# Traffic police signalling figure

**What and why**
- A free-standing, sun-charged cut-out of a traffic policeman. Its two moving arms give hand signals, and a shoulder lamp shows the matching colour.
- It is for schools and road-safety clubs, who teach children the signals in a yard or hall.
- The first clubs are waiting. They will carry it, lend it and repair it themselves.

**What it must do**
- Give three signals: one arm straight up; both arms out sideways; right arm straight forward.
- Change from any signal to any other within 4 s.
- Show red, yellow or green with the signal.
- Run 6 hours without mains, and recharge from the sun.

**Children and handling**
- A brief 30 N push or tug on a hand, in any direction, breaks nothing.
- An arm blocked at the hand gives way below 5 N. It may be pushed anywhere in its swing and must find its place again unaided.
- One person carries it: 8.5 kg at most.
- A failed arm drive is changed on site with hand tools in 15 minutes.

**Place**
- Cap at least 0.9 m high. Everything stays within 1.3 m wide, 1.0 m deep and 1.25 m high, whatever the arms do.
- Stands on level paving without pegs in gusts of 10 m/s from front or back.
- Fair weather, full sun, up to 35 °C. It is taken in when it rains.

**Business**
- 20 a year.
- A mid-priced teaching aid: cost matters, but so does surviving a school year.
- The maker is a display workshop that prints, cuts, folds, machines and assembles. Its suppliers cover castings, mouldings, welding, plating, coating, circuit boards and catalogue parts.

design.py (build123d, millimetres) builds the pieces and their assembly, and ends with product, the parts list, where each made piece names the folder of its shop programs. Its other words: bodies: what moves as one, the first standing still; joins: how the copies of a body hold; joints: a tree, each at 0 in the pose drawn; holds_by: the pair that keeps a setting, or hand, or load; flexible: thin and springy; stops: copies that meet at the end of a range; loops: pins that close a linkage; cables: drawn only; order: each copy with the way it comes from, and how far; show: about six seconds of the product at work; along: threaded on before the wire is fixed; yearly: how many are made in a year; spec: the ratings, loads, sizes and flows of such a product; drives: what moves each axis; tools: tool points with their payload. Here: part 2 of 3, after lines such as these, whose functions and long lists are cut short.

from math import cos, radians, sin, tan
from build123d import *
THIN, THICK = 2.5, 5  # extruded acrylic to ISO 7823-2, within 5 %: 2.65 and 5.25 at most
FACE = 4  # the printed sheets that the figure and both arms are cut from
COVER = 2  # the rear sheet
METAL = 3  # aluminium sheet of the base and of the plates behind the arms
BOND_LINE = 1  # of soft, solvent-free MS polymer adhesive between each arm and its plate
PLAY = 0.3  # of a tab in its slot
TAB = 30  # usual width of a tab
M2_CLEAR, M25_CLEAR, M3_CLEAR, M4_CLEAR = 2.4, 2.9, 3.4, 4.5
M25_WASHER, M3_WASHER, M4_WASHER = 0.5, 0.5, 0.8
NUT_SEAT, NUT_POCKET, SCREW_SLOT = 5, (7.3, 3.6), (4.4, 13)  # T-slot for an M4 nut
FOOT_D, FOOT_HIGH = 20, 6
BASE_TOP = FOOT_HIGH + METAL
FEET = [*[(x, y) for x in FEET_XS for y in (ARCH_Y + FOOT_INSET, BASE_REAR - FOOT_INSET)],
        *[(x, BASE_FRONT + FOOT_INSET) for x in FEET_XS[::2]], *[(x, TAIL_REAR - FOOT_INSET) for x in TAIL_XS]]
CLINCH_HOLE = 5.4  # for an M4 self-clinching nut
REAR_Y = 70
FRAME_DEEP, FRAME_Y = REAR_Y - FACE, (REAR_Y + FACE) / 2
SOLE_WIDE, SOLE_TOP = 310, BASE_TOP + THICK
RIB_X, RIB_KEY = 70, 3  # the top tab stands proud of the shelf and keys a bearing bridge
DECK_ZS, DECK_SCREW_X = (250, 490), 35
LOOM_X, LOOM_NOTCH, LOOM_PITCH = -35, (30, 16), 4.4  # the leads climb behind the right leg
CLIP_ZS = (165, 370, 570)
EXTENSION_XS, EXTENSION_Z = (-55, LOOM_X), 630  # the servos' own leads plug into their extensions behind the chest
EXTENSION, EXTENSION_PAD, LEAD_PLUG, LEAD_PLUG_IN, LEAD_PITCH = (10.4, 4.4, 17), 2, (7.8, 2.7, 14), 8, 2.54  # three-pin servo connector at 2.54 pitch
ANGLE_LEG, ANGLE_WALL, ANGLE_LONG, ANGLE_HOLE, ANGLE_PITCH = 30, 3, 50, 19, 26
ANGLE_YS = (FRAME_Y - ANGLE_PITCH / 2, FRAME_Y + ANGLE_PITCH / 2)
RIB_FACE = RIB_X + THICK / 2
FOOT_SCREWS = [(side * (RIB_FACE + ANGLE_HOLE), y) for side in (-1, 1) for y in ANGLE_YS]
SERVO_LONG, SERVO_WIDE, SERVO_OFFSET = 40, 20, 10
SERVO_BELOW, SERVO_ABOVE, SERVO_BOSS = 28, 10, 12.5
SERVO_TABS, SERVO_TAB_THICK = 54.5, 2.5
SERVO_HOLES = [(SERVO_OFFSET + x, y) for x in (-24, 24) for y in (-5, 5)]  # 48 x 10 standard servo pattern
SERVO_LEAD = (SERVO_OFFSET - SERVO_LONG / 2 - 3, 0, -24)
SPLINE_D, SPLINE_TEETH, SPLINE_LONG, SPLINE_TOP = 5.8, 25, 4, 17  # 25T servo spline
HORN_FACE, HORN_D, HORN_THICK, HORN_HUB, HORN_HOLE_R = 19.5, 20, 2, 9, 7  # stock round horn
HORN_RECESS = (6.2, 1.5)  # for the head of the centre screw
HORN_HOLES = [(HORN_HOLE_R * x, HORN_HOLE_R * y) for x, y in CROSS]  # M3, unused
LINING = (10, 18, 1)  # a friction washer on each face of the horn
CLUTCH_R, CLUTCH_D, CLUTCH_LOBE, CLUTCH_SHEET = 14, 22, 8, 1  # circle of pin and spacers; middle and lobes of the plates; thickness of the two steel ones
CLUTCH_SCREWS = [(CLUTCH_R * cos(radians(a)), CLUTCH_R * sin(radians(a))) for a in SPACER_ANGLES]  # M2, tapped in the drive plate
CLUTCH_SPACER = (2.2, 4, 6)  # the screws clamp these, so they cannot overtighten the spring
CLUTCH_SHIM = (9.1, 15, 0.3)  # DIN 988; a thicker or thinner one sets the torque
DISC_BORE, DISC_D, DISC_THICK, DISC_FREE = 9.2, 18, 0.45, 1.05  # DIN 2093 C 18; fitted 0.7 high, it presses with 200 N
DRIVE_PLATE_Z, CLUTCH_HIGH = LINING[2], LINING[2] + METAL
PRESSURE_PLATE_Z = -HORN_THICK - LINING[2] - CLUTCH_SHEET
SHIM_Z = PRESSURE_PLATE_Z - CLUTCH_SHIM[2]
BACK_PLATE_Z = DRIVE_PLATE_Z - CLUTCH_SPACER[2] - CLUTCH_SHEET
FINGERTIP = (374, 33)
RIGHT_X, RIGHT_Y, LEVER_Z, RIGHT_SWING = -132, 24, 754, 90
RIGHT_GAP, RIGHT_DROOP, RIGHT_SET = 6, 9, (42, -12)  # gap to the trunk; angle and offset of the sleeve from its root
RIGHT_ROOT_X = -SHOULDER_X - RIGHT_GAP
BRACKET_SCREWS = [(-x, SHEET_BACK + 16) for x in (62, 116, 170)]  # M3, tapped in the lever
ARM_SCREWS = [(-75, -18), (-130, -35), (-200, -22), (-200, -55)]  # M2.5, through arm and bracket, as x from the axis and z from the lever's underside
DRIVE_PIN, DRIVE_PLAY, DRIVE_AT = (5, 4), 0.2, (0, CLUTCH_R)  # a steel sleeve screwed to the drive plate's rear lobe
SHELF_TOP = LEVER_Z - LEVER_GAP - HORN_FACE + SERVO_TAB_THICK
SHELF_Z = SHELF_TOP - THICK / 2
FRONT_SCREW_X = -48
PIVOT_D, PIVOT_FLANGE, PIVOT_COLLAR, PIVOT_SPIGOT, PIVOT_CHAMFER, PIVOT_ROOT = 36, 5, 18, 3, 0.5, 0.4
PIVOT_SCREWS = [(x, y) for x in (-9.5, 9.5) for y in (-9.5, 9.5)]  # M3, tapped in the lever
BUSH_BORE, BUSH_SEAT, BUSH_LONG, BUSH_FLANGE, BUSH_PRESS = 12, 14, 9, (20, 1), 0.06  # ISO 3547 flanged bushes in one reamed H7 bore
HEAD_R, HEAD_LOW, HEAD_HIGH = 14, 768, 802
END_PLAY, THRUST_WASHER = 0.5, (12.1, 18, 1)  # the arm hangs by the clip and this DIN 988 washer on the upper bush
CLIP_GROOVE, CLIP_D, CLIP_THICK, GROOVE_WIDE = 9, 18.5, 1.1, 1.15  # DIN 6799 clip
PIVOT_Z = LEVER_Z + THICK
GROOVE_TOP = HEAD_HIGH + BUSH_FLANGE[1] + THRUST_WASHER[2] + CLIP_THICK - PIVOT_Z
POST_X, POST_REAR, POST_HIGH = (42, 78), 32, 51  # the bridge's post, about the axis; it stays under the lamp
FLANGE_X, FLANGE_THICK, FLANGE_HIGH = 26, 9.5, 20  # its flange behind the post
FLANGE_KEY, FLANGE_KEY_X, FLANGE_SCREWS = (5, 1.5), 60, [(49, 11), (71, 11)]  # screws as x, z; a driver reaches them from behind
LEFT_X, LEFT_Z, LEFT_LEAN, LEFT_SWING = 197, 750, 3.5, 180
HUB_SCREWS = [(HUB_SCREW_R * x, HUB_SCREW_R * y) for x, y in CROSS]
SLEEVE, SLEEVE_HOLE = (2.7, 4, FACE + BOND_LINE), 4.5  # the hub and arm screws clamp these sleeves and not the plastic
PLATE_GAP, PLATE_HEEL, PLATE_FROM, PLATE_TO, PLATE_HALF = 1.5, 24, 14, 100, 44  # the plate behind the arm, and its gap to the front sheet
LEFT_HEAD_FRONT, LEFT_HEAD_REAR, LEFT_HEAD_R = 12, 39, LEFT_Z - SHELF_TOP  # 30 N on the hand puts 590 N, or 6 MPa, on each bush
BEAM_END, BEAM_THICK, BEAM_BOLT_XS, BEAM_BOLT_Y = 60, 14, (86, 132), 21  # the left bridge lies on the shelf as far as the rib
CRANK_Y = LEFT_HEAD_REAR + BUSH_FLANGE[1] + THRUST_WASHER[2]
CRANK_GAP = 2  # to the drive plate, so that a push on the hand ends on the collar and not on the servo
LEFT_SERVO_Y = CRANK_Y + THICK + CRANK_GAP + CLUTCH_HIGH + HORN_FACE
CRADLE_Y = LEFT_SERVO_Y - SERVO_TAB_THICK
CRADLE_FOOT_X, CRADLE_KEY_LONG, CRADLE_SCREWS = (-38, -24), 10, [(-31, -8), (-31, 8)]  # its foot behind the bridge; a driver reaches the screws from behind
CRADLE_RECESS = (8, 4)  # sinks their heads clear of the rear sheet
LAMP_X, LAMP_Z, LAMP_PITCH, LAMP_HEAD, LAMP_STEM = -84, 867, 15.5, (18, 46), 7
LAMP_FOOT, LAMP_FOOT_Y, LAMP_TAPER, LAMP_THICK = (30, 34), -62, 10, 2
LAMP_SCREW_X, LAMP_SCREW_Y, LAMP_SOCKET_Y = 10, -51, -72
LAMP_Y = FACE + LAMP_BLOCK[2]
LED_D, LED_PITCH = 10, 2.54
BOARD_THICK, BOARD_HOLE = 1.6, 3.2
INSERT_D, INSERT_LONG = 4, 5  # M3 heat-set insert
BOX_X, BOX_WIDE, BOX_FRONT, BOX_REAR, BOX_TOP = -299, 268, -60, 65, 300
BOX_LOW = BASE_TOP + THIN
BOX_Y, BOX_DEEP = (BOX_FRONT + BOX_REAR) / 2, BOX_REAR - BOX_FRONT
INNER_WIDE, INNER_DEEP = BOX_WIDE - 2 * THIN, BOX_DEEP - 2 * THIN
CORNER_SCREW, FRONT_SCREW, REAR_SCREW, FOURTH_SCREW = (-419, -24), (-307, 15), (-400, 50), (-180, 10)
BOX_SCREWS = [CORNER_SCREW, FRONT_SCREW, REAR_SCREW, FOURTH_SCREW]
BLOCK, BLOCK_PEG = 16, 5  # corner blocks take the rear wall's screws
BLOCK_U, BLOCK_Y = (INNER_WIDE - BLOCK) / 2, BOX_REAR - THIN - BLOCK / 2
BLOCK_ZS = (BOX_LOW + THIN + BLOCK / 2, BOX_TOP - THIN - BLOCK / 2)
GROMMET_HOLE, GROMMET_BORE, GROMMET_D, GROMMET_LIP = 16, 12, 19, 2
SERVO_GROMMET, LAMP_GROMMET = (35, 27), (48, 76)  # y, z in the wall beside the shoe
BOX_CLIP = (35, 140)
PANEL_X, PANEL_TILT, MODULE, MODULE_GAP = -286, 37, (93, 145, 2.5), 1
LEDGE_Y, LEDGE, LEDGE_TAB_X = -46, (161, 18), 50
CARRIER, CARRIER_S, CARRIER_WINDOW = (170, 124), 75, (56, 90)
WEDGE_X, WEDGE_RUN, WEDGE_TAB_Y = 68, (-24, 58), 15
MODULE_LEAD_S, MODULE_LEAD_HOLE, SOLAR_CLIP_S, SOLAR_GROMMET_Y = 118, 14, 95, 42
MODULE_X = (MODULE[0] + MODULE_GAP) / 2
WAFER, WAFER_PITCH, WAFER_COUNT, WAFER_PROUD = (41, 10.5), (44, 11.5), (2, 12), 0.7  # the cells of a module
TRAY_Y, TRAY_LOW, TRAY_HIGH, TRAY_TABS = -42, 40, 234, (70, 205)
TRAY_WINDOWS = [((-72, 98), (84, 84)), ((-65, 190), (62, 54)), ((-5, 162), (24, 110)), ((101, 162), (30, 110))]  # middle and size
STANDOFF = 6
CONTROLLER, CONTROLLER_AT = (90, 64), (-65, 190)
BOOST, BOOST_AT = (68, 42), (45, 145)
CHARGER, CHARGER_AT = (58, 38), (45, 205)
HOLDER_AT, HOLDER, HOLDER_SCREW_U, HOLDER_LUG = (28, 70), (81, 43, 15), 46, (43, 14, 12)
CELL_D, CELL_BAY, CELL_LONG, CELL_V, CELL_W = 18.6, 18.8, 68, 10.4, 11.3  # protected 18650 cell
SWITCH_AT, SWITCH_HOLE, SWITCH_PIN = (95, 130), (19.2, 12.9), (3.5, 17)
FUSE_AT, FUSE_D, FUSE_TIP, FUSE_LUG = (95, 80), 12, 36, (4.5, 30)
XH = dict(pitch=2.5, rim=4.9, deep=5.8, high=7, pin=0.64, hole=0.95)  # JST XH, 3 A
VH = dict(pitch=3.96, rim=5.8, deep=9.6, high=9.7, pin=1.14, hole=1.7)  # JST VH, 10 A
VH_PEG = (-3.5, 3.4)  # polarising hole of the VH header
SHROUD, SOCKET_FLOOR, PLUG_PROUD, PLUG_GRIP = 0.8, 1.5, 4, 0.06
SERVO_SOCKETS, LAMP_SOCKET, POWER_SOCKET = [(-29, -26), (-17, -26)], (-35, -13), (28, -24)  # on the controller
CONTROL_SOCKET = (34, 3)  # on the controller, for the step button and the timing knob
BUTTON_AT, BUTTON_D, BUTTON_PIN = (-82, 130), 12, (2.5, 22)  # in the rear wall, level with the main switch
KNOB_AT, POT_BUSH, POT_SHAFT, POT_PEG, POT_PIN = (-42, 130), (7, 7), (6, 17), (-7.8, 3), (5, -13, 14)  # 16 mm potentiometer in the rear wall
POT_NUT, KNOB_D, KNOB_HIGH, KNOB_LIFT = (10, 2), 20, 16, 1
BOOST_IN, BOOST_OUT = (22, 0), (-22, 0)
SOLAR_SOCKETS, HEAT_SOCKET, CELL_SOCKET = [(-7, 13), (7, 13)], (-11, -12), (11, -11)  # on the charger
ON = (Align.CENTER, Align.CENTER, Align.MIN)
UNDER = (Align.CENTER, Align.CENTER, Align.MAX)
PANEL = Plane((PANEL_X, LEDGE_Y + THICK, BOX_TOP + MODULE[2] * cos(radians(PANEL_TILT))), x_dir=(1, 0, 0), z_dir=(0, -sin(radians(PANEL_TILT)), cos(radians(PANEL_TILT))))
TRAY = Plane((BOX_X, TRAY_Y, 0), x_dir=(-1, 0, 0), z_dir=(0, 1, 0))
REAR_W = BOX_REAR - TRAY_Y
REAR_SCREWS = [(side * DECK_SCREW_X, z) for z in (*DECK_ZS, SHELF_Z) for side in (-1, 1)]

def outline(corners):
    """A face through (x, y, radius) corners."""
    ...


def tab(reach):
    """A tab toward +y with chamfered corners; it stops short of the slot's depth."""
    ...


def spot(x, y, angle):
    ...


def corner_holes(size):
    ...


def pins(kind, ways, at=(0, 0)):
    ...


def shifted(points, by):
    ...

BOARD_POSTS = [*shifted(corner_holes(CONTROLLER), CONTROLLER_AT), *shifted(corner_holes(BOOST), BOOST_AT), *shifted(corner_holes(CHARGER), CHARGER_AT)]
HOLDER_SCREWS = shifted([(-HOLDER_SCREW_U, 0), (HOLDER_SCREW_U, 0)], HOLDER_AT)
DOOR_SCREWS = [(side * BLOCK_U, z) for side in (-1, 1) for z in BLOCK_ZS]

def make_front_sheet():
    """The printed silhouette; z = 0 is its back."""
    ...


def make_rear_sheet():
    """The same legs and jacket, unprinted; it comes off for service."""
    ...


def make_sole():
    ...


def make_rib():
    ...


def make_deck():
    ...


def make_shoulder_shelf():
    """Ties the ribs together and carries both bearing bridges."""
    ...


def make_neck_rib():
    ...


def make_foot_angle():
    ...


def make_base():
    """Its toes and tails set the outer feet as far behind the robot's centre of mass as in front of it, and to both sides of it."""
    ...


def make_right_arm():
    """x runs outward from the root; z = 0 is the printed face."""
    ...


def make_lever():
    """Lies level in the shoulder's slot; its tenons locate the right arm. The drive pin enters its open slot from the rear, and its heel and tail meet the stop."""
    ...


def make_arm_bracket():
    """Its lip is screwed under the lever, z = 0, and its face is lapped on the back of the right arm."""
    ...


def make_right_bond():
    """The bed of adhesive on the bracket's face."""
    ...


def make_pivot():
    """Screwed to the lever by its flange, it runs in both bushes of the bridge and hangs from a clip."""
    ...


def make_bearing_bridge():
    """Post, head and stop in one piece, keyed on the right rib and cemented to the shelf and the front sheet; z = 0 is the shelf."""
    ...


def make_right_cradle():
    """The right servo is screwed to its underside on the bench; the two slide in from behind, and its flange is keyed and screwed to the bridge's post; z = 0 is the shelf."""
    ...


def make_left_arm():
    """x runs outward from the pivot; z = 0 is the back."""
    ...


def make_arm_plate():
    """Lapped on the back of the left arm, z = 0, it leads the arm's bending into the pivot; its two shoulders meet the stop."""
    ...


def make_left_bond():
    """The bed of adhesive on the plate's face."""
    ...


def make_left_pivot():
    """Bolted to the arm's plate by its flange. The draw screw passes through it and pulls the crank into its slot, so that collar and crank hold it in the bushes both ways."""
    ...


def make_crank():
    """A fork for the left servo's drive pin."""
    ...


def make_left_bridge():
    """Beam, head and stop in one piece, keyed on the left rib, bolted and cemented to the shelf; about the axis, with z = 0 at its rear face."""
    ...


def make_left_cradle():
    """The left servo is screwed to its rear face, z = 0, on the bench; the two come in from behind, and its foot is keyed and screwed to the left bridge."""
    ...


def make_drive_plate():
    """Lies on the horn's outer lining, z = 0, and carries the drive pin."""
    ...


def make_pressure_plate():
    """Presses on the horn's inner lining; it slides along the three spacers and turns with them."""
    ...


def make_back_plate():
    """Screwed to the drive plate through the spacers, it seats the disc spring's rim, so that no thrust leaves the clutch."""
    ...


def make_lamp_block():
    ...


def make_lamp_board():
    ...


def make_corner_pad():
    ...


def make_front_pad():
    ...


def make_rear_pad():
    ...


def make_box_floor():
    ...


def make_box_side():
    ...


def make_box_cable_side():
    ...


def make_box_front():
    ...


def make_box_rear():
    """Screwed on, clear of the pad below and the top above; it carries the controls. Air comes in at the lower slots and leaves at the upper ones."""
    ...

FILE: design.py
def make_box_top():
    """About the middle of the panel; its slots lie under the ledge and the wedges."""
    with BuildPart() as top:
        with BuildSketch():
            with Locations((BOX_X - PANEL_X, BOX_Y)):
                Rectangle(BOX_WIDE, BOX_DEEP)
            with Locations((-LEDGE_TAB_X, LEDGE_Y + THICK / 2), (LEDGE_TAB_X, LEDGE_Y + THICK / 2)):
                Rectangle(TAB + PLAY, THICK + PLAY, mode=Mode.SUBTRACT)
            with Locations((-WEDGE_X, WEDGE_TAB_Y), (WEDGE_X, WEDGE_TAB_Y)):
                Rectangle(THICK + PLAY, TAB + PLAY, mode=Mode.SUBTRACT)
            with Locations((0, SOLAR_GROMMET_Y)):
                Circle(GROMMET_HOLE / 2, mode=Mode.SUBTRACT)
        extrude(amount=THIN)
    return top.part


def make_corner_block():
    """Its peg enters the side wall; the insert faces +y."""
    with BuildPart() as block:
        Box(BLOCK, BLOCK, BLOCK, align=UNDER)
        Cylinder(BLOCK_PEG / 2, THIN - PLAY, align=ON)
        chamfer(block.edges().group_by(Axis.Z)[-1], 0.5)
        with Locations(Pos(0, BLOCK / 2, -BLOCK / 2) * Rot(-90, 0, 0)):
            Hole(INSERT_D / 2, INSERT_LONG + 2)
    return block.part


def make_tray():
    with BuildPart() as tray:
        with BuildSketch():
            with Locations((0, TRAY_LOW)):
                Rectangle(INNER_WIDE, TRAY_HIGH - TRAY_LOW, align=(Align.CENTER, Align.MIN))
            with Locations(*[spot(side * INNER_WIDE / 2, z, -90 * side) for side in (-1, 1) for z in TRAY_TABS]):
                add(tab(THIN))
            for middle, size in TRAY_WINDOWS:
                with Locations(middle):
                    RectangleRounded(*size, 10, mode=Mode.SUBTRACT)
            with Locations(*BOARD_POSTS, *HOLDER_SCREWS):
                Circle(M3_CLEAR / 2, mode=Mode.SUBTRACT)
        extrude(amount=THIN)
    return tray.part


def make_panel_ledge():
    with BuildPart() as ledge:
        with BuildSketch():
            Rectangle(*LEDGE, align=(Align.CENTER, Align.MIN))
            with Locations(spot(-LEDGE_TAB_X, 0, 180), spot(LEDGE_TAB_X, 0, 180)):
                add(tab(THIN))
        extrude(amount=THICK)
    return ledge.part


def make_panel_wedge():
    seat = PANEL.from_local_coords((0, CARRIER_S, -MODULE[2] - THIN))
    front, rear = WEDGE_RUN
    rise = lambda y: seat.Z + (y - seat.Y) * tan(radians(PANEL_TILT))
    with BuildPart() as wedge:
        with BuildSketch():
            add(outline([(front, BOX_TOP, 0), (rear, BOX_TOP, 0), (rear, rise(rear), 2), (front, rise(front), 0)]))
            with Locations(spot(WEDGE_TAB_Y, BOX_TOP, 180), spot(seat.Y, seat.Z, PANEL_TILT)):
                add(tab(THIN))
        extrude(amount=THICK)
    return wedge.part


def make_panel_carrier():
    with BuildPart() as carrier:
        with BuildSketch():
            with Locations((0, CARRIER_S)):
                RectangleRounded(*CARRIER, 3)
                RectangleRounded(*CARRIER_WINDOW, 10, mode=Mode.SUBTRACT)
            with Locations((-WEDGE_X, CARRIER_S), (WEDGE_X, CARRIER_S)):
                Rectangle(THICK + PLAY, TAB + PLAY, mode=Mode.SUBTRACT)
            with Locations((-MODULE_X, MODULE_LEAD_S), (MODULE_X, MODULE_LEAD_S)):
                Circle(MODULE_LEAD_HOLE / 2, mode=Mode.SUBTRACT)
        extrude(amount=THIN)
    return carrier.part


def make_controller_board():
    with BuildPart() as board:
        with BuildSketch():
            RectangleRounded(*CONTROLLER, 3)
            with Locations(*corner_holes(CONTROLLER)):
                Circle(BOARD_HOLE / 2, mode=Mode.SUBTRACT)
            with Locations(*pins(XH, 3, SERVO_SOCKETS[0]), *pins(XH, 3, SERVO_SOCKETS[1]), *pins(XH, 4, LAMP_SOCKET), *pins(XH, 5, CONTROL_SOCKET)):
                Circle(XH["hole"] / 2, mode=Mode.SUBTRACT)
            with Locations(*pins(VH, 2, POWER_SOCKET)):
                Circle(VH["hole"] / 2, mode=Mode.SUBTRACT)
            with Locations(*shifted([VH_PEG], POWER_SOCKET)):
                Circle(0.7, mode=Mode.SUBTRACT)
        extrude(amount=BOARD_THICK)
    return board.part


# Bought units

def spline(d):
    """The 25 serrations of a servo's output."""
    step = 180 / SPLINE_TEETH
    with BuildSketch() as face:
        Polygon(*[((d / 2 - 0.3 * (k % 2)) * cos(radians(k * step)), (d / 2 - 0.3 * (k % 2)) * sin(radians(k * step))) for k in range(2 * SPLINE_TEETH)], align=None)
    return face.sketch


def make_servo_case():
    """Holds the motor, the four gear stages, the output bearing, the potentiometer and the driver."""
    with BuildPart() as case:
        with BuildSketch(Plane.XY.offset(-SERVO_BELOW)):
            with Locations((SERVO_OFFSET, 0)):
                RectangleRounded(SERVO_LONG, SERVO_WIDE, 1.2)
        extrude(amount=SERVO_BELOW + SERVO_ABOVE)
        for z in (-SERVO_BELOW + 6, -2):  # seams of the bottom and top covers
            with BuildSketch(Plane.XY.offset(z)):
                with Locations((SERVO_OFFSET, 0)):
                    Rectangle(SERVO_LONG, SERVO_WIDE)
                    RectangleRounded(SERVO_LONG - 0.6, SERVO_WIDE - 0.6, 1, mode=Mode.SUBTRACT)
            extrude(amount=0.4, mode=Mode.SUBTRACT)
        with BuildSketch():
            with Locations((SERVO_OFFSET, 0)):
                RectangleRounded(SERVO_TABS, SERVO_WIDE - 1, 2)
            with Locations(*SERVO_HOLES):
                Circle(2, mode=Mode.SUBTRACT)
        extrude(amount=SERVO_TAB_THICK)
        with Locations((SERVO_OFFSET, 0, SERVO_TAB_THICK)):
            Box(SERVO_TABS - 3, 1.5, 1.6, align=ON)
        with Locations((0, 0, SERVO_ABOVE)):
            Cylinder(9.5, 1.2, align=ON)
            Cylinder(6.5, SERVO_BOSS - SERVO_ABOVE, align=ON)
        with Locations((SERVO_OFFSET + 8, 0, SERVO_ABOVE)):
            Box(18, 16, 0.8, align=ON)
        with Locations(SERVO_LEAD):
            Box(3, 4.4, 4, align=(Align.MIN, Align.CENTER, Align.CENTER))
        with Locations((SERVO_OFFSET, 0, -SERVO_BELOW)), GridLocations(34, 14, 2, 2):  # the four long case screws
            Cylinder(1.9, 1.5, align=ON, mode=Mode.SUBTRACT)
        with Locations((0, 0, SERVO_BOSS)):
            Hole(3.05, 8.5)
    return case.part


def make_servo_output():
    root = SPLINE_TOP - SPLINE_LONG
    with BuildPart() as output:
        with Locations((0, 0, root)):
            Cylinder(3, 8.9, align=UNDER)
        with BuildSketch(Plane.XY.offset(root)):
            add(spline(SPLINE_D))
        extrude(amount=SPLINE_LONG)
        with Locations((0, 0, SPLINE_TOP)):
            Hole(1.5, 8)
    return output.part


def make_horn():
    """z = 0 is its flat outer face."""
    web = HORN_FACE - SPLINE_TOP
    with BuildPart() as horn:
        with BuildSketch():
            Circle(HORN_D / 2)
            with Locations(*HORN_HOLES):
                Circle(1.5, mode=Mode.SUBTRACT)
        extrude(amount=-HORN_THICK)
        Cylinder(HORN_HUB / 2, web + SPLINE_LONG - 0.2, align=UNDER)
        Hole(HORN_RECESS[0] / 2, HORN_RECESS[1])
        with BuildSketch(Plane.XY.offset(-web)):
            add(spline(SPLINE_D + 0.04))
        extrude(amount=-SPLINE_LONG, mode=Mode.SUBTRACT)
        Hole(1.6)
    return horn.part


def make_solar_module():
    """Two columns of cells under resin; z = 0 is the sunny face."""
    wide, long, thick = MODULE
    with BuildPart() as module:
        with Locations((0, long / 2, -WAFER_PROUD)):
            Box(wide, long, thick - WAFER_PROUD, align=UNDER)
            with GridLocations(*WAFER_PITCH, *WAFER_COUNT):
                Box(*WAFER, WAFER_PROUD, align=ON)
        with Locations((0, MODULE_LEAD_S, -thick)):
            Box(8, 6, 1, align=UNDER)  # solder pads
    return module.part


def make_led():
    with BuildPart() as led:
        Cylinder(LED_D / 2, 13.5, align=ON)
        fillet(led.edges().group_by(Axis.Z)[-1], LED_D / 2 - 0.1)
        Cylinder(LED_D / 2 + 0.6, 2, align=ON)
        with GridLocations(LED_PITCH, 0, 2, 1):
            Box(0.5, 0.5, 3, align=UNDER)
    return led.part


def socket_size(kind, ways):
    return (ways - 1) * kind["pitch"] + kind["rim"], kind["deep"]


def make_socket(kind, ways, tails=True):
    """A shrouded header with a keyway in one wall."""
    wide, deep = socket_size(kind, ways)
    with BuildPart() as socket:
        Box(wide, deep, kind["high"], align=ON)
        with Locations((0, 0, SOCKET_FLOOR)):
            Box(wide - 2 * SHROUD, deep - 2 * SHROUD, kind["high"], align=ON, mode=Mode.SUBTRACT)
        chamfer(socket.faces().sort_by(Axis.Z)[-1].inner_wires()[0].edges(), 0.3)
        with Locations((0, -deep / 2, kind["high"])):
            Box(1.4, 3 * SHROUD, 3, align=UNDER, mode=Mode.SUBTRACT)
        if tails:
            with Locations(*pins(kind, ways)):
                Box(kind["pin"], kind["pin"], 3.2, align=UNDER)
    return socket.part


def make_plug(kind, ways):
    """Drawn where it sits in a socket that stands on z = 0."""
    wide, deep = socket_size(kind, ways)
    top = kind["high"] + PLUG_PROUD
    with BuildPart() as plug:
        with Locations((0, 0, top)):
            Box(wide - 2 * SHROUD, deep - 2 * SHROUD + PLUG_GRIP, top - SOCKET_FLOOR, align=UNDER)
            chamfer(plug.edges().group_by(Axis.Z)[0], 0.3)
            Box(wide, deep, 1, align=UNDER)  # finger grip
        with Locations((0, SHROUD - deep / 2, top)):
            Box(1.2, 2 * SHROUD, PLUG_PROUD + 2.8, align=UNDER)
    return plug.part


def keyed(grip):
    """The section of a servo plug at the floor of its socket; two bevels let it in one way only."""
    with BuildSketch(Plane.XY.offset(EXTENSION[2] - LEAD_PLUG_IN)) as face:
        Rectangle(LEAD_PLUG[0], LEAD_PLUG[1] + grip)
        chamfer(face.vertices().group_by(Axis.Y)[-1], 0.8)
    return face.sketch


def make_extension_socket():
    """The shrouded end of a servo extension lead, on an adhesive pad; z = 0 is where its wires leave, and its mouth is up."""
    with BuildPart() as socket:
        Box(*EXTENSION, align=ON)
        extrude(keyed(0), amount=LEAD_PLUG_IN, mode=Mode.SUBTRACT)
        chamfer(socket.faces().sort_by(Axis.Z)[-1].inner_wires()[0].edges(), 0.3)
        with Locations((0, -EXTENSION[1] / 2, 0)):
            Box(EXTENSION[0] + 4, EXTENSION_PAD, EXTENSION[2], align=(Align.CENTER, Align.MAX, Align.MIN))
    return socket.part


def make_lead_plug():
    """The plug that a servo's lead comes with; drawn where it sits in its socket."""
    with BuildPart() as plug:
        extrude(keyed(PLUG_GRIP), amount=LEAD_PLUG[2])
        chamfer(plug.edges().group_by(Axis.Z)[0], 0.3)
    return plug.part


def module_board(size, sockets, parts):
    """A bought circuit board with its sockets, and its tall parts as (x, y, wide, deep, high); deep = 0 is a round one."""
    with BuildPart() as module:
        with BuildSketch():
            RectangleRounded(*size, 2)
            with Locations(*corner_holes(size)):
                Circle(BOARD_HOLE / 2, mode=Mode.SUBTRACT)
        extrude(amount=BOARD_THICK)
        for kind, place in sockets:
            with Locations((*place, BOARD_THICK)):
                add(make_socket(kind, 2, tails=False))
        for x, y, wide, deep, high in parts:
            with Locations((x, y, BOARD_THICK)):
                Box(wide, deep, high, align=ON) if deep else Cylinder(wide / 2, high, align=ON)
    return module.part


def make_boost_converter():
    return module_board(BOOST, [(VH, BOOST_IN), (VH, BOOST_OUT)], [(5, 6, 13, 13, 7), (-8, 4, 6, 6, 1.5), (-9, -12, 8, 0, 11), (9, -12, 8, 0, 11), (-10, 15, 9.5, 4.8, 10)])


def make_solar_charger():
    return module_board(CHARGER, [*[(XH, p) for p in SOLAR_SOCKETS], (XH, HEAT_SOCKET), (VH, CELL_SOCKET)], [(0, 2, 5, 6, 1.6), (-16, 2, 6.3, 0, 7), (14, 3, 6, 3, 2)])


def make_cell_holder():
    """Its side walls spring over the cells, and its end contacts join them in parallel."""
    with BuildPart() as holder:
        Box(*HOLDER, align=ON)
        with Locations((0, -CELL_V, CELL_W), (0, CELL_V, CELL_W)):
            Cylinder(CELL_BAY / 2, CELL_LONG, rotation=(0, 90, 0), mode=Mode.SUBTRACT)
        with BuildSketch():
            SlotOverall(2 * HOLDER_SCREW_U + 10, 10)
            with GridLocations(2 * HOLDER_SCREW_U, 0, 2, 1):
                Circle(M3_CLEAR / 2, mode=Mode.SUBTRACT)
        extrude(amount=2)
        with GridLocations(2 * HOLDER_LUG[0], 2 * HOLDER_LUG[1], 2, 2):
            Box(6, 4, 2, align=ON)
            Box(0.8, 4, HOLDER_LUG[2], align=ON)
    return holder.part


def make_cell():
    with BuildPart() as cell:
        Cylinder(CELL_D / 2, CELL_LONG - 1.2, align=ON)
        chamfer(cell.edges().filter_by(GeomType.CIRCLE), 0.4)
        Cylinder(3.3, CELL_LONG, align=ON)
    return cell.part


def make_thermistor():
    with BuildPart() as bead:
        Box(8, 3, 5, align=(Align.CENTER, Align.MIN, Align.CENTER))
        fillet(bead.edges().group_by(Axis.Y)[-1], 1)
    return bead.part


def make_rocker_switch():
    """z = 0 is the face of the wall, behind which two barbs spring out."""
    with BuildPart() as switch:
        Box(15, 21, 2, align=ON)
        Box(12.7, 19, 11, align=UNDER)
        with BuildSketch(Plane.YZ):
            Polygon((-8.3, 2), (8.3, 2), (8.3, 5), (0, 3.1), (-8.3, 3.1), align=None)
            Polygon((-10.1, -THIN), (-9.5, -8), (9.5, -8), (10.1, -THIN), align=None)
        extrude(amount=5, both=True)
        with GridLocations(0, 2 * SWITCH_PIN[0], 1, 2):
            Box(4.8, 0.8, SWITCH_PIN[1], align=UNDER)
    return switch.part


def make_fuse_holder():
    with BuildPart() as holder:
        Cylinder(7.5, 3, align=ON)
        Cylinder(6, 10, align=ON)
        chamfer(holder.edges().group_by(Axis.Z)[-1], 0.8)
        Cylinder(FUSE_D / 2, 12, align=UNDER)
        Cylinder(5.2, 25, align=UNDER)
        Box(3, 0.8, FUSE_TIP, align=UNDER)
        with Locations((0, FUSE_LUG[0])):
            Box(3, 0.8, FUSE_LUG[1], align=UNDER)
    return holder.part


def make_step_button():
    """z = 0 is the face of the wall."""
    with BuildPart() as button:
        Cylinder(8.7, 3, align=ON)
        Cylinder(5, 6, align=ON)
        chamfer(button.edges().group_by(Axis.Z)[-1], 0.8)
        Cylinder(BUTTON_D / 2, 10, align=UNDER)
        Cylinder(5.2, 16, align=UNDER)
        with GridLocations(2 * BUTTON_PIN[0], 0, 2, 1):
            Box(0.5, 2.8, BUTTON_PIN[1], align=UNDER)
    return button.part


def make_potentiometer():
    """z = 0 bears on the inside of the wall, where a peg keeps it from turning."""
    with BuildPart() as pot:
        Cylinder(8.5, 9, align=UNDER)
        Cylinder(POT_BUSH[0] / 2, POT_BUSH[1], align=ON)
        Cylinder(POT_SHAFT[0] / 2, POT_SHAFT[1], align=ON)
        chamfer(pot.edges().group_by(Axis.Z)[-1], 0.5)
        with Locations((POT_PEG[0], 0)):
            Box(1.2, 2.4, 2.4, align=ON)
        with Locations((0, 0, -2)):
            Box(15, 2 - POT_PIN[1], 1.6, align=(Align.CENTER, Align.MAX, Align.MAX))
            with Locations((0, POT_PIN[1])), GridLocations(POT_PIN[0], 0, 3, 1):
                Box(1.2, 0.5, POT_PIN[2] - 2, align=UNDER)
    return pot.part


def make_knob():
    """Pushed onto the knurled shaft; its skirt covers the nut."""
    with BuildPart() as knob:
        with BuildSketch():
            Circle(KNOB_D / 2)
            with PolarLocations(KNOB_D / 2 + 1, 12):
                Circle(1.6, mode=Mode.SUBTRACT)
        extrude(amount=KNOB_HIGH)
        Cylinder(6.5, 4, align=ON, mode=Mode.SUBTRACT)
        Cylinder((POT_SHAFT[0] - PLUG_GRIP) / 2, POT_SHAFT[1] - THIN - KNOB_LIFT, align=ON, mode=Mode.SUBTRACT)
        with Locations((0, 0, KNOB_HIGH)):
            Box(1, KNOB_D, 0.5, align=(Align.CENTER, Align.MIN, Align.MAX), mode=Mode.SUBTRACT)  # pointer
    return knob.part


def make_grommet():
    with BuildPart() as grommet:
        with BuildSketch(Plane.XZ):
            with Locations((GROMMET_BORE / 2, -GROMMET_LIP)):
                Rectangle((GROMMET_D - GROMMET_BORE) / 2, THIN + 2 * GROMMET_LIP, align=Align.MIN)
            fillet(vertices(), 0.7)
            with Locations((GROMMET_HOLE / 2, 0)):
                Rectangle(GROMMET_D, THIN, align=Align.MIN, mode=Mode.SUBTRACT)
        revolve(axis=Axis.Z)
    return grommet.part


def make_cable_clip():
    """The leads run along y."""
    with BuildPart() as clip:
        Box(24, 20, 1.5, align=ON)
        with BuildSketch(Plane.XZ):
            Polygon((-8.5, 1.5), (-7, 1.5), (-7, 6), (7, 6), (7, 3.5), (8.5, 3.5), (8.5, 7.5), (-8.5, 7.5), align=None)
        extrude(amount=4, both=True)
    return clip.part


# Standard parts

def make_pan_screw(d, long):
    head_d, head_high = {2: (4, 1.6), 2.5: (5, 2.1), 2.9: (5.5, 2.4), 3: (5.6, 2.4), 4: (8, 3.1)}[d]
    with BuildPart() as screw:
        Cylinder(head_d / 2, head_high, align=ON)
        fillet(screw.edges().group_by(Axis.Z)[-1], head_high * 0.55)
        Cylinder(d / 2, long, align=UNDER)
        chamfer(screw.edges().group_by(Axis.Z)[0], 0.12 * d)
        with Locations((0, 0, head_high)), PolarLocations(0, 2, angular_range=180):
            Box(0.5 * head_d, 0.2 * d, head_high / 2, align=UNDER, mode=Mode.SUBTRACT)
    return screw.part


def make_nut(d, flats, high):
    with BuildPart() as nut:
        with BuildSketch():
            RegularPolygon(flats / 2, 6, major_radius=False)
            Circle(d / 2, mode=Mode.SUBTRACT)
        extrude(amount=high)
    return nut.part


def make_cap_screw(long):
    """M3, with a hexagon socket."""
    with BuildPart() as screw:
        Cylinder(2.75, 3, align=ON)
        chamfer(screw.edges().group_by(Axis.Z)[-1], 0.25)
        Cylinder(1.5, long, align=UNDER)
        chamfer(screw.edges().group_by(Axis.Z)[0], 0.35)
        with BuildSketch(Plane.XY.offset(3)):
            RegularPolygon(1.25, 6, major_radius=False)
        extrude(amount=-1.6, mode=Mode.SUBTRACT)
    return screw.part


def make_lock_nut(d, flats, high, overall):
    """With a nylon insert in its crown."""
    with BuildPart() as nut:
        add(make_nut(d, flats, high))
        with Locations((0, 0, high)):
            Cone(0.47 * flats, 0.4 * flats, overall - high, align=ON)
        Hole(d / 2)
    return nut.part


def make_ring(bore, d, high, align=ON):
    with BuildPart() as ring:
        Cylinder(d / 2, high, align=align)
        Hole(bore / 2)
    return ring.part


def make_disc_spring():
    """Drawn at its free height, into the back plate; z = 0 is its inner edge."""
    inner, outer = DISC_BORE / 2, DISC_D / 2
    with BuildPart() as spring:
        with BuildSketch(Plane.XZ):
            Polygon((inner, 0), (inner, -DISC_THICK), (outer, -DISC_FREE), (outer, DISC_THICK - DISC_FREE), align=None)
        revolve(axis=Axis.Z)
    return spring.part


def make_bush():
    """z = 0 is the underside of its flange."""
    with BuildPart() as bush:
        Cylinder(BUSH_FLANGE[0] / 2, BUSH_FLANGE[1], align=ON)
        Cylinder((BUSH_SEAT + BUSH_PRESS) / 2, BUSH_LONG - BUSH_FLANGE[1], align=UNDER)
        chamfer(bush.edges().group_by(Axis.Z)[0], 0.3)
        Hole(BUSH_BORE / 2)
        chamfer(bush.faces().sort_by(Axis.Z)[-1].inner_wires()[0].edges(), PIVOT_CHAMFER)
    return bush.part


def make_e_clip():
    """Open toward +x."""
    with BuildPart() as clip:
        with BuildSketch():
            Circle(CLIP_D / 2)
            Circle(CLIP_GROOVE / 2, mode=Mode.SUBTRACT)
            Rectangle(CLIP_D, 0.85 * CLIP_GROOVE, align=(Align.MIN, Align.CENTER), mode=Mode.SUBTRACT)
        extrude(amount=CLIP_THICK)
    return clip.part


def make_pillar(high, stud, tapped):
    """A hexagon M3 spacer, male below and female above."""
    with BuildPart() as pillar:
        with BuildSketch():
            RegularPolygon(2.75, 6, major_radius=False)
        extrude(amount=high)
        Cylinder(1.5, stud, align=UNDER)
        with Locations((0, 0, high)):
            Hole(1.5, tapped)
    return pillar.part


def make_clinch_nut():
    with BuildPart() as nut:
        Cylinder(3.95, 2, align=ON)
        Cylinder(CLINCH_HOLE / 2, 0.9, align=UNDER)
        Hole(2)
    return nut.part


def make_foot():
    with BuildPart() as foot:
        Cone(8.4, FOOT_D / 2, FOOT_HIGH, align=UNDER)
    return foot.part


# Placing

UP, DOWN, FRONT, BACK, LEFT, RIGHT = (0, 0, 1), (0, 0, -1), (0, -1, 0), (0, 1, 0), (1, 0, 0), (-1, 0, 0)  # the figure's own sides


def at(x, y, z, toward=UP, along=None):
    """A place whose z axis points toward the given side."""
    return Location(Plane((x, y, z), x_dir=along or (BACK if toward in (LEFT, RIGHT) else LEFT), z_dir=toward))

def on_tray(place, w, by=(0, 0)):
    return Location(TRAY) * Pos(place[0] + by[0], place[1] + by[1], w)


FLIP = Rot(180, 0, 0)
BOARD_TOP = STANDOFF + BOARD_THICK
RIGHT_SERVO = at(RIGHT_X, RIGHT_Y, SHELF_TOP - CLUTCH_HIGH - SERVO_TAB_THICK)
BRIDGE_PLACE = at(RIGHT_X, RIGHT_Y, SHELF_TOP)
PIVOT_PLACE = at(RIGHT_X, RIGHT_Y, PIVOT_Z)
LEFT_SERVO = at(LEFT_X, LEFT_SERVO_Y, LEFT_Z, FRONT, UP)
RIGHT_HORN = RIGHT_SERVO * Pos(0, 0, HORN_FACE)
LEFT_SHAFT = LEFT_SERVO * Rot(0, 0, LEFT_LEAN)
LEFT_HORN = LEFT_SHAFT * Pos(0, 0, HORN_FACE)
HORNS = (RIGHT_HORN, LEFT_HORN)
RIGHT_ARM = at(RIGHT_ROOT_X, 0, LEVER_Z, BACK, RIGHT)
LEFT_BRIDGE = at(LEFT_X, LEFT_HEAD_REAR, LEFT_Z, FRONT)
LEFT_PIVOT = at(LEFT_X, -PLATE_GAP, LEFT_Z, BACK, UP) * Rot(0, 0, -LEFT_LEAN)
LEFT_ARM = LEFT_PIVOT * FLIP * Pos(0, 0, METAL + BOND_LINE)
LEFT_PIN = (LEFT_HORN * Pos(*DRIVE_AT, CLUTCH_HIGH + CRANK_GAP + 1)).position
RIGHT_TIP, LEFT_TIP = ((place * Pos(FINGERTIP)).position for place in (RIGHT_ARM * Pos(RIGHT_SET) * Rot(0, 0, -RIGHT_DROOP), LEFT_ARM))
LAMP = at(LAMP_X, LAMP_Y + LAMP_THICK, LAMP_Z, FRONT)
LAMP_HEADER = LAMP * Pos(0, LAMP_SOCKET_Y, 0) * FLIP
EXTENSIONS = [at(x, FACE + EXTENSION_PAD + EXTENSION[1] / 2, EXTENSION_Z) for x in EXTENSION_XS]
WALL_X = BOX_X + INNER_WIDE / 2  # inside of the wall next to the shoe

if __name__ == "__main__":
    rib, deck, angle, wedge, rear_pad, block = make_rib(), make_deck(), make_foot_angle(), make_panel_wedge(), make_rear_pad(), make_corner_block()
    case, output, horn, led, module, cell = make_servo_case(), make_servo_output(), make_horn(), make_led(), make_solar_module(), make_cell()
    grommet, clip, foot, clinch = make_grommet(), make_cable_clip(), make_foot(), make_clinch_nut()
    m2x8, m2x10, m25x12, m25x20, m3x5, m3x6, m3x8, m3x10, m3x16, m3x35, m4x12, m4x14, m4x30, tapping = (
        make_pan_screw(*size) for size in ((2, 8), (2, 10), (2.5, 12), (2.5, 20), (3, 5), (3, 6), (3, 8), (3, 10), (3, 16), (3, 35), (4, 12), (4, 14), (4, 30), (2.9, 9.5)))
    m3_nut, m4_nut, m4_washer, insert = make_nut(3, 5.5, 2.4), make_nut(4, 7, 3.2), make_ring(4.3, 9, M4_WASHER), make_ring(3, INSERT_D, INSERT_LONG, UNDER)
    pillar, m25_washer, m3_washer, panel_nut = make_pillar(STANDOFF, 6, 4.5), make_ring(2.7, 6, M25_WASHER), make_ring(3.2, 7, M3_WASHER), make_nut(FUSE_D, 15, 3)
    bush, extension, lead_plug = make_bush(), make_extension_socket(), make_lead_plug()
    thrust_washer, drive_pin, sleeve = make_ring(*THRUST_WASHER), make_ring(2.2, *DRIVE_PIN), make_ring(*SLEEVE)
    drive_plate, pressure_plate, back_plate, disc_spring = make_drive_plate(), make_pressure_plate(), make_back_plate(), make_disc_spring()
    lining, shim, spacer = make_ring(*LINING), make_ring(*CLUTCH_SHIM), make_ring(*CLUTCH_SPACER)
    m25_lock_nut, m4_lock_nut = make_lock_nut(2.5, 5, 2, 2.75), make_lock_nut(4, 7, 3.2, 5)
    socket_3, socket_4, plug_2, plug_3, plug_4, power_plug = make_socket(XH, 3), make_socket(XH, 4), make_plug(XH, 2), make_plug(XH, 3), make_plug(XH, 4), make_plug(VH, 2)
    angle_bolts = [(side, y, SOLE_TOP + ANGLE_HOLE) for side in (-1, 1) for y in ANGLE_YS]
    arm_screws = [(RIGHT_X + x, LEVER_Z + z) for x, z in ARM_SCREWS]
    flange_screws = [BRIDGE_PLACE * at(x, POST_REAR, z, BACK) for x, z in FLANGE_SCREWS]
    foot_screws = [at(LEFT_X + x, CRADLE_Y - CRADLE_RECESS[1], LEFT_Z + z, BACK) for x, z in CRADLE_SCREWS]
    beam_tops = [at(x, BEAM_BOLT_Y, SHELF_TOP + BEAM_THICK) for x in BEAM_BOLT_XS]
    beam_unders = [at(x, BEAM_BOLT_Y, SHELF_TOP - THICK, DOWN) for x in BEAM_BOLT_XS]
    outward, inward = {-1: RIGHT, 1: LEFT}, {-1: LEFT, 1: RIGHT}
    assembly = Compound(children=[
        at(0, 0, FOOT_HIGH) * make_base(),  # Base-1
        *[at(x, y, FOOT_HIGH) * foot for x, y in FEET],  # Rubber foot
        *[at(x, y, FOOT_HIGH, DOWN) * clinch for x, y in FOOT_SCREWS + BOX_SCREWS],  # Clinch nut
        at(0, 0, BASE_TOP) * make_sole(),  # Sole-1
        *[at(side * RIB_X - THICK / 2, 0, 0, LEFT) * rib for side in (-1, 1)],  # Rib
        *[at(0, 0, z - THICK / 2) * deck for z in DECK_ZS],  # Deck
        at(0, 0, SHELF_TOP - THICK) * make_shoulder_shelf(),  # Shoulder shelf-1
        at(-THICK / 2, 0, 0, LEFT) * make_neck_rib(),  # Neck rib-1
        *[at(side * RIB_FACE, FRAME_Y, SOLE_TOP, UP, outward[side]) * angle for side in (-1, 1)],  # Foot angle
        *[at(side * (RIB_FACE + ANGLE_WALL), y, z, outward[side]) * m4x14 for side, y, z in angle_bolts],  # Angle screw
        *[at(side * (RIB_FACE - THICK), y, z, inward[side]) * m4_washer for side, y, z in angle_bolts],  # Angle washer
        *[at(side * (RIB_FACE - THICK - M4_WASHER), y, z, inward[side]) * m4_nut for side, y, z in angle_bolts],  # Angle nut
        *[at(x, y, SOLE_TOP + ANGLE_WALL) * m4x14 for x, y in FOOT_SCREWS],  # Foot screw
        at(0, FACE, 0, FRONT) * make_front_sheet(),  # Front sheet-1
        at(FRONT_SCREW_X, 0, SHELF_Z, FRONT) * m4x14,  # Front screw-1
        at(0, REAR_Y + COVER, 0, FRONT) * make_rear_sheet(),  # Rear sheet-1
        *[at(x, REAR_Y + COVER, z, BACK) * m4_washer for x, z in REAR_SCREWS],  # Rear washer
        *[at(x, REAR_Y + COVER + M4_WASHER, z, BACK) * m4x14 for x, z in REAR_SCREWS],  # Rear screw
        *[at(x, REAR_Y - NUT_SEAT, z, FRONT, UP) * m4_nut for x, z in REAR_SCREWS],  # Slot nut
        at(FRONT_SCREW_X, FACE + NUT_SEAT, SHELF_Z, BACK, UP) * m4_nut,  # Slot nut
        *[at(LOOM_X, FACE, z, BACK) * clip for z in CLIP_ZS],  # Cable clip
        at(WALL_X, *BOX_CLIP, RIGHT) * clip,  # Cable clip

        *[place * case for place in (RIGHT_SERVO, LEFT_SERVO)],  # Servo case
        *[place * output for place in (RIGHT_SERVO, LEFT_SHAFT)],  # Servo output
        *[place * horn for place in HORNS],  # Horn
        *[place * Pos(0, 0, -HORN_RECESS[1]) * m3x8 for place in HORNS],  # Centre screw
        *[place * Pos(0, 0, z) * lining for place in HORNS for z in (0, -HORN_THICK - LINING[2])],  # Friction washer
        *[place * Pos(0, 0, DRIVE_PLATE_Z) * drive_plate for place in HORNS],  # Drive plate
        *[place * Pos(0, 0, PRESSURE_PLATE_Z) * pressure_plate for place in HORNS],  # Pressure plate
        *[place * Pos(0, 0, SHIM_Z) * shim for place in HORNS],  # Clutch shim
        *[place * Pos(0, 0, SHIM_Z) * disc_spring for place in HORNS],  # Disc spring
        *[place * Pos(0, 0, BACK_PLATE_Z) * back_plate for place in HORNS],  # Back plate
        *[place * Pos(x, y, BACK_PLATE_Z + CLUTCH_SHEET) * spacer for place in HORNS for x, y in CLUTCH_SCREWS],  # Clutch spacer
        *[place * Pos(x, y, BACK_PLATE_Z) * FLIP * m2x10 for place in HORNS for x, y in CLUTCH_SCREWS],  # Clutch screw
        *[place * Pos(*DRIVE_AT, CLUTCH_HIGH) * drive_pin for place in HORNS],  # Drive pin
        *[place * Pos(*DRIVE_AT, CLUTCH_HIGH + DRIVE_PIN[1]) * m2x8 for place in HORNS],  # Drive screw
        *[place * Pos(x, y, 0) * FLIP * tapping for place in (RIGHT_SERVO, LEFT_SERVO) for x, y in SERVO_HOLES],  # Cradle screw
        *[place * extension for place in EXTENSIONS],  # Extension socket
        *[place * lead_plug for place in EXTENSIONS],  # Lead plug

        BRIDGE_PLACE * make_bearing_bridge(),  # Bearing bridge-1
        *[place * bush for place in (at(RIGHT_X, RIGHT_Y, HEAD_LOW, DOWN), at(RIGHT_X, RIGHT_Y, HEAD_HIGH))],  # Pivot bush
        *[place * insert for place in flange_screws],  # Bridge insert
        RIGHT_ARM * make_right_arm(),  # Right arm-1
        at(RIGHT_X, RIGHT_Y, LEVER_Z) * make_lever(),  # Lever-1
        at(RIGHT_X, RIGHT_Y, LEVER_Z) * make_arm_bracket(),  # Arm bracket-1
        at(RIGHT_X, RIGHT_Y, LEVER_Z) * make_right_bond(),  # Right bond-1
        *[at(RIGHT_X + x, RIGHT_Y + y, LEVER_Z - METAL, DOWN) * m3x8 for x, y in BRACKET_SCREWS],  # Bracket screw
        *[at(x, FACE + BOND_LINE, z, FRONT) * sleeve for x, z in arm_screws],  # Arm sleeve
        *[at(x, 0, z, FRONT) * m25_washer for x, z in arm_screws],  # Arm washer
        *[at(x, -M25_WASHER, z, FRONT) * m25x12 for x, z in arm_screws],  # Arm screw
        *[at(x, FACE + BOND_LINE + METAL, z, BACK) * m25_lock_nut for x, z in arm_screws],  # Arm nut
        PIVOT_PLACE * make_pivot(),  # Pivot-1
        *[PIVOT_PLACE * Pos(x, y, PIVOT_FLANGE) * m3x10 for x, y in PIVOT_SCREWS],  # Pivot screw
        at(RIGHT_X, RIGHT_Y, HEAD_HIGH + BUSH_FLANGE[1]) * thrust_washer,  # Thrust washer-1
        PIVOT_PLACE * at(0, 0, GROOVE_TOP - CLIP_THICK, UP, FRONT) * make_e_clip(),  # Pivot clip-1
        BRIDGE_PLACE * make_right_cradle(),  # Right cradle-1
        *[place * Pos(0, 0, FLANGE_THICK) * m3_washer for place in flange_screws],  # Bridge washer
        *[place * Pos(0, 0, FLANGE_THICK + M3_WASHER) * m3x16 for place in flange_screws],  # Bridge screw

        LEFT_BRIDGE * make_left_bridge(),  # Left bridge-1
        *[place * bush for place in (at(LEFT_X, LEFT_HEAD_FRONT, LEFT_Z, FRONT), LEFT_BRIDGE * FLIP)],  # Pivot bush
        *[LEFT_BRIDGE * Pos(x, y) * FLIP * insert for x, y in CRADLE_SCREWS],  # Bridge insert
        *[place * m4_washer for place in beam_tops + beam_unders],  # Beam washer
        *[place * Pos(0, 0, M4_WASHER) * m4x30 for place in beam_tops],  # Beam screw
        *[place * Pos(0, 0, M4_WASHER) * m4_lock_nut for place in beam_unders],  # Beam nut
        LEFT_ARM * make_left_arm(),  # Left arm-1
        LEFT_PIVOT * Pos(0, 0, -METAL) * make_arm_plate(),  # Arm plate-1
        LEFT_ARM * Pos(0, 0, -BOND_LINE) * make_left_bond(),  # Left bond-1
        LEFT_PIVOT * make_left_pivot(),  # Left pivot-1
        *[LEFT_ARM * Pos(x, y, -BOND_LINE) * sleeve for x, y in HUB_SCREWS],  # Hub sleeve
        *[LEFT_ARM * Pos(x, y, FACE) * m25_washer for x, y in HUB_SCREWS],  # Hub washer
        *[LEFT_ARM * Pos(x, y, FACE + M25_WASHER) * m25x20 for x, y in HUB_SCREWS],  # Hub screw
        *[LEFT_PIVOT * Pos(x, -y, PIVOT_FLANGE) * m25_lock_nut for x, y in HUB_SCREWS],  # Hub nut
        at(LEFT_X, CRANK_Y, LEFT_Z, FRONT) * thrust_washer,  # Thrust washer-2
        LEFT_HORN * Pos(0, 0, CLUTCH_HIGH + CRANK_GAP) * make_crank(),  # Crank-1
        LEFT_PIVOT * Pos(0, 0, -PIVOT_SPIGOT) * FLIP * make_cap_screw(50),  # Draw screw-1
        at(LEFT_X, CRADLE_Y, LEFT_Z, FRONT) * make_left_cradle(),  # Left cradle-1
        *[place * m3_washer for place in foot_screws],  # Bridge washer
        *[place * Pos(0, 0, M3_WASHER) * m3x35 for place in foot_screws],  # Left bridge screw

        LAMP * Pos(0, LAMP_SCREW_Y, LAMP_THICK) * make_lamp_block(),  # Lamp block-1
        *[LAMP * Pos(side * LAMP_SCREW_X, LAMP_SCREW_Y, LAMP_THICK) * FLIP * insert for side in (-1, 1)],  # Insert
        LAMP * make_lamp_board(),  # Lamp board-1
        LAMP * Pos(0, LAMP_PITCH, LAMP_THICK) * led,  # Red LED-1
        LAMP * Pos(0, 0, LAMP_THICK) * led,  # Yellow LED-1
        LAMP * Pos(0, -LAMP_PITCH, LAMP_THICK) * led,  # Green LED-1
        *[LAMP * Pos(side * LAMP_SCREW_X, LAMP_SCREW_Y, 0) * FLIP * m3x6 for side in (-1, 1)],  # Lamp screw
        *[place * socket_4 for place in (LAMP_HEADER, on_tray(CONTROLLER_AT, BOARD_TOP, LAMP_SOCKET))],  # Lamp socket
        *[place * plug_4 for place in (LAMP_HEADER, on_tray(CONTROLLER_AT, BOARD_TOP, LAMP_SOCKET))],  # Lamp plug

        at(*CORNER_SCREW, BASE_TOP) * make_corner_pad(),  # Corner pad-1
        at(*FRONT_SCREW, BASE_TOP) * make_front_pad(),  # Front pad-1
        at(*REAR_SCREW, BASE_TOP) * rear_pad,  # Rear pad-1
        at(*FOURTH_SCREW, BASE_TOP) * rear_pad,  # Rear pad-2
        at(BOX_X, BOX_Y, BOX_LOW) * make_box_floor(),  # Box floor-1
        *[at(x, y, BOX_LOW + THIN) * m4_washer for x, y in BOX_SCREWS],  # Box washer
        *[at(x, y, BOX_LOW + THIN + M4_WASHER) * m4x12 for x, y in BOX_SCREWS],  # Box screw
        at(BOX_X - BOX_WIDE / 2, 0, 0, LEFT) * make_box_side(),  # Box side-1
        at(WALL_X, 0, 0, LEFT) * make_box_cable_side(),  # Box cable side-1
        at(BOX_X, BOX_FRONT + THIN, BOX_LOW, FRONT) * make_box_front(),  # Box front-1
        at(PANEL_X, 0, BOX_TOP - THIN) * make_box_top(),  # Box top-1
        on_tray((0, 0), REAR_W - THIN) * make_box_rear(),  # Box rear-1
        *[at(BOX_X + side * INNER_WIDE / 2, BLOCK_Y, z, outward[side], (0, 0, -side)) * block for side in (-1, 1) for z in BLOCK_ZS],  # Corner block
        *[at(BOX_X + side * BLOCK_U, BOX_REAR - THIN, z, BACK) * insert for side in (-1, 1) for z in BLOCK_ZS],  # Insert
        *[on_tray(place, REAR_W) * m3x8 for place in DOOR_SCREWS],  # Door screw
        *[at(WALL_X, y, z, LEFT) * grommet for y, z in (SERVO_GROMMET, LAMP_GROMMET)],  # Grommet
        at(PANEL_X, SOLAR_GROMMET_Y, BOX_TOP - THIN) * grommet,  # Grommet
        at(PANEL_X, LEDGE_Y + THICK, BOX_TOP, FRONT) * make_panel_ledge(),  # Panel ledge-1
        *[at(PANEL_X + side * WEDGE_X - THICK / 2, 0, 0, LEFT) * wedge for side in (-1, 1)],  # Panel wedge
        Location(PANEL) * Pos(0, 0, -MODULE[2] - THIN) * make_panel_carrier(),  # Panel carrier-1
        *[Location(PANEL) * Pos(side * MODULE_X, 0, 0) * module for side in (-1, 1)],  # Solar module
        *[Location(PANEL) * Pos(side * MODULE_X, SOLAR_CLIP_S, -MODULE[2] - THIN) * FLIP * clip for side in (-1, 1)],  # Cable clip

        on_tray((0, 0), -THIN) * make_tray(),  # Tray-1
        *[on_tray(place, 0) * pillar for place in BOARD_POSTS],  # Board pillar
        *[on_tray(place, -THIN) * FLIP * m3_nut for place in BOARD_POSTS + HOLDER_SCREWS],  # Tray nut
        *[on_tray(place, BOARD_TOP) * m3x5 for place in BOARD_POSTS],  # Board screw
        on_tray(CONTROLLER_AT, STANDOFF) * make_controller_board(),  # Controller board-1
        on_tray(BOOST_AT, STANDOFF) * make_boost_converter(),  # Boost converter-1
        on_tray(CHARGER_AT, STANDOFF) * make_solar_charger(),  # Solar charger-1
        *[on_tray(CONTROLLER_AT, BOARD_TOP, place) * socket_3 for place in SERVO_SOCKETS],  # Servo socket
        *[on_tray(CONTROLLER_AT, BOARD_TOP, place) * plug_3 for place in SERVO_SOCKETS],  # Servo plug
        on_tray(CONTROLLER_AT, BOARD_TOP, POWER_SOCKET) * make_socket(VH, 2),  # Power socket-1
        *[on_tray(board, BOARD_TOP, place) * power_plug for board, place in ((CONTROLLER_AT, POWER_SOCKET), (BOOST_AT, BOOST_OUT), (BOOST_AT, BOOST_IN), (CHARGER_AT, CELL_SOCKET))],  # Power plug
        *[on_tray(CHARGER_AT, BOARD_TOP, place) * plug_2 for place in (*SOLAR_SOCKETS, HEAT_SOCKET)],  # Charger plug
        on_tray(HOLDER_AT, 0) * make_cell_holder(),  # Cell holder-1
        *[on_tray(place, 2) * m3x8 for place in HOLDER_SCREWS],  # Holder screw
        *[on_tray(HOLDER_AT, CELL_W, (-CELL_LONG / 2, v)) * Rot(0, 90, 0) * cell for v in (-CELL_V, CELL_V)],  # Cell
        on_tray(HOLDER_AT, CELL_W, (0, HOLDER[1] / 2)) * make_thermistor(),  # Thermistor-1
        on_tray(SWITCH_AT, REAR_W) * make_rocker_switch(),  # Main switch-1
        on_tray(FUSE_AT, REAR_W) * make_fuse_holder(),  # Fuse holder-1
        on_tray(FUSE_AT, REAR_W - THIN) * FLIP * panel_nut,  # Fuse nut-1
        on_tray(BUTTON_AT, REAR_W) * make_step_button(),  # Step button-1
        on_tray(BUTTON_AT, REAR_W - THIN) * FLIP * panel_nut,  # Button nut-1
        on_tray(KNOB_AT, REAR_W - THIN) * make_potentiometer(),  # Timing potentiometer-1
        on_tray(KNOB_AT, REAR_W) * make_nut(POT_BUSH[0], *POT_NUT),  # Potentiometer nut-1
        on_tray(KNOB_AT, REAR_W + KNOB_LIFT) * make_knob(),  # Timing knob-1
        on_tray(CONTROLLER_AT, BOARD_TOP, CONTROL_SOCKET) * make_socket(XH, 5),  # Control socket-1
        on_tray(CONTROLLER_AT, BOARD_TOP, CONTROL_SOCKET) * make_plug(XH, 5),  # Control plug-1
    ])


# Wiring

def lead(d, colour, corners, bend=8):
    """A cable along straight runs between corners, which it rounds at the given radius."""
    corners = [Vector(c) for c in corners]
    ways = [(b - a).normalized() for a, b in zip(corners, corners[1:])]
    points = [(corners[0], ways[0])]
    for corner, before, after in zip(corners[1:], ways, ways[1:]):
        run = bend * tan(radians(before.get_angle(after) / 2))
        points += [(corner - before * run, before), (corner + after * run, after)]
    points.append((corners[-1], ways[-1]))
    return {"d": d, "finish": colour + " rubber", "through": [["frame", [round(v, 2) for v in p], [round(v, 4) for v in way]] for p, way in points]}


def ribbon(colours, corners, across, bend=8):
    """Thin wires side by side; across gives the step from one to the next at each corner."""
    lanes = [k - (len(colours) - 1) / 2 for k in range(len(colours))]
    return [lead(WIRE_D, colour, [Vector(c) + Vector(step) * lane for c, step in zip(corners, across)], bend) for lane, colour in zip(lanes, colours)]


def terminal(*places):
    return sum(p[0] for p in places), sum(p[1] for p in places)


def inside(w, *places):
    """A point of the box: how far it stands out from the tray, over a place and its offsets."""
    return TRAY.from_local_coords((*terminal(*places), w))


def jumper(colour, start, start_w, end, end_w, level, loop=()):
    """A power wire between two terminals that face along w; it crosses at the given level, by way of its loop."""
    return lead(2, colour, [inside(start_w, start), *[inside(level, place) for place in (start, *loop, end)], inside(end_w, end)])


def loom(socket, lane, grommet, spread, low_z, cross_z):
    """From a controller socket through the wall's clip and a grommet, between the shoes, through the right rib, and up behind the front sheet."""
    start, (y, z), x = inside(XH_TOP, CONTROLLER_AT, socket), grommet, LOOM_X + lane * LOOM_PITCH
    clip_x, clip_y, y = WALL_X - CLIP_LIFT, BOX_CLIP[0] + lane * LOOM_PITCH, y + spread
    return [start, start + (0, 22 + 4 * lane, 0), (clip_x, clip_y, start.Z + 14), (clip_x, clip_y, BOX_CLIP[1] - 20), (clip_x - 24, y, BOX_CLIP[1] - 42), (clip_x - 24, y, z),
            (WALL_X + 14, y, z), (WALL_X + 36, y, low_z), (-RIB_FACE - 22, y, low_z), (-RIB_FACE - 22, y, cross_z), (x, y, cross_z), (x, FACE + CLIP_LIFT, CLIP_ZS[0] - 25),
            (x, FACE + CLIP_LIFT, CLIP_ZS[-1] + 25)]


def extension_lead(climb, socket):
    """From the controller up to its socket behind the chest."""
    corners = [*climb, socket.position - (0, 0, 14), socket.position]
    return ribbon(SERVO_COLOURS, corners, [PIN_STEP] * 2 + [(0, WIRE_D, 0)] * (len(corners) - 4) + [LEAD_STEP] * 2)


def servo_lead(socket, twist, onward):
    """The servo's own lead, from its plug to its case."""
    plug = socket.position + (0, 0, EXTENSION[2] - LEAD_PLUG_IN + LEAD_PLUG[2])
    corners = [plug, plug + (0, 0, 14), *onward]
    return ribbon(SERVO_COLOURS, corners, [LEAD_STEP] * 2 + [(0, twist * WIRE_D, 0)] * (len(corners) - 2))


def control_lead(colours, first_pin, end, end_w, pitch):
    """From the controller's plug to a control in the rear wall; it hangs in a loop, so that the wall comes off far enough to unplug it."""
    start = terminal(CONTROLLER_AT, CONTROL_SOCKET, ((first_pin + (len(colours) - 1) / 2 - 3) * XH["pitch"], 0))
    low = (end[0], CONTROL_LOOP_V)
    corners = [inside(XH_TOP, start), inside(54, start), inside(54, low), inside(72, low), inside(72, end), inside(end_w, end)]
    return ribbon(colours, corners, [PIN_STEP] * 4 + [(-pitch, 0, 0)] * 2)


def solar_lead(side, socket):
    """From a module's pads through the carrier's clip and the top's grommet to the charger."""
    x, end, lift = PANEL_X + XH["pitch"] * side, inside(XH_TOP, CHARGER_AT, socket), THIN + CLIP_LIFT
    behind = [PANEL.from_local_coords((side * MODULE_X, s, -MODULE[2] - depth)) for s, depth in ((MODULE_LEAD_S, 1), (MODULE_LEAD_S, lift), (SOLAR_CLIP_S - 20, lift))]
    corners = [*behind, (x, SOLAR_GROMMET_Y, BOX_TOP + 12), (x, SOLAR_GROMMET_Y, BOX_TOP - 35), end + (0, 26, 0), end]
    return ribbon(("red", "black"), corners, [PIN_STEP] * len(corners), 5)


WIRE_D, CLIP_LIFT, CONTROL_LOOP_V = 1.3, 3.8, 70
SERVO_COLOURS, LEAD_STEP = ("#4a2a18", "#a81820", "#d8701c"), (LEAD_PITCH, 0, 0)
FUSE_LOOP, CHARGER_LOOP, BOOST_LOOP = [(71, 24), (95, 24)], [(60, 60), (30, 70)], [(58, 62), (36, 74)]  # slack of the three wires that leave the rear wall
PIN_STEP, PIN_1, PIN_2 = (-XH["pitch"], 0, 0), *pins(VH, 2)  # plus is pin 2 on the bought modules, and pin 1 on the controller
XH_TOP, VH_TOP = (BOARD_TOP + kind["high"] + PLUG_PROUD for kind in (XH, VH))
SWITCH_W, LUG_W = REAR_W - SWITCH_PIN[1], HOLDER_LUG[2]
right_lead, left_lead = ((place * Pos(SERVO_LEAD)).position for place in (RIGHT_SERVO, LEFT_SERVO))
lamp_plug = (LAMP_HEADER * Pos(0, 0, XH["high"] + PLUG_PROUD)).position
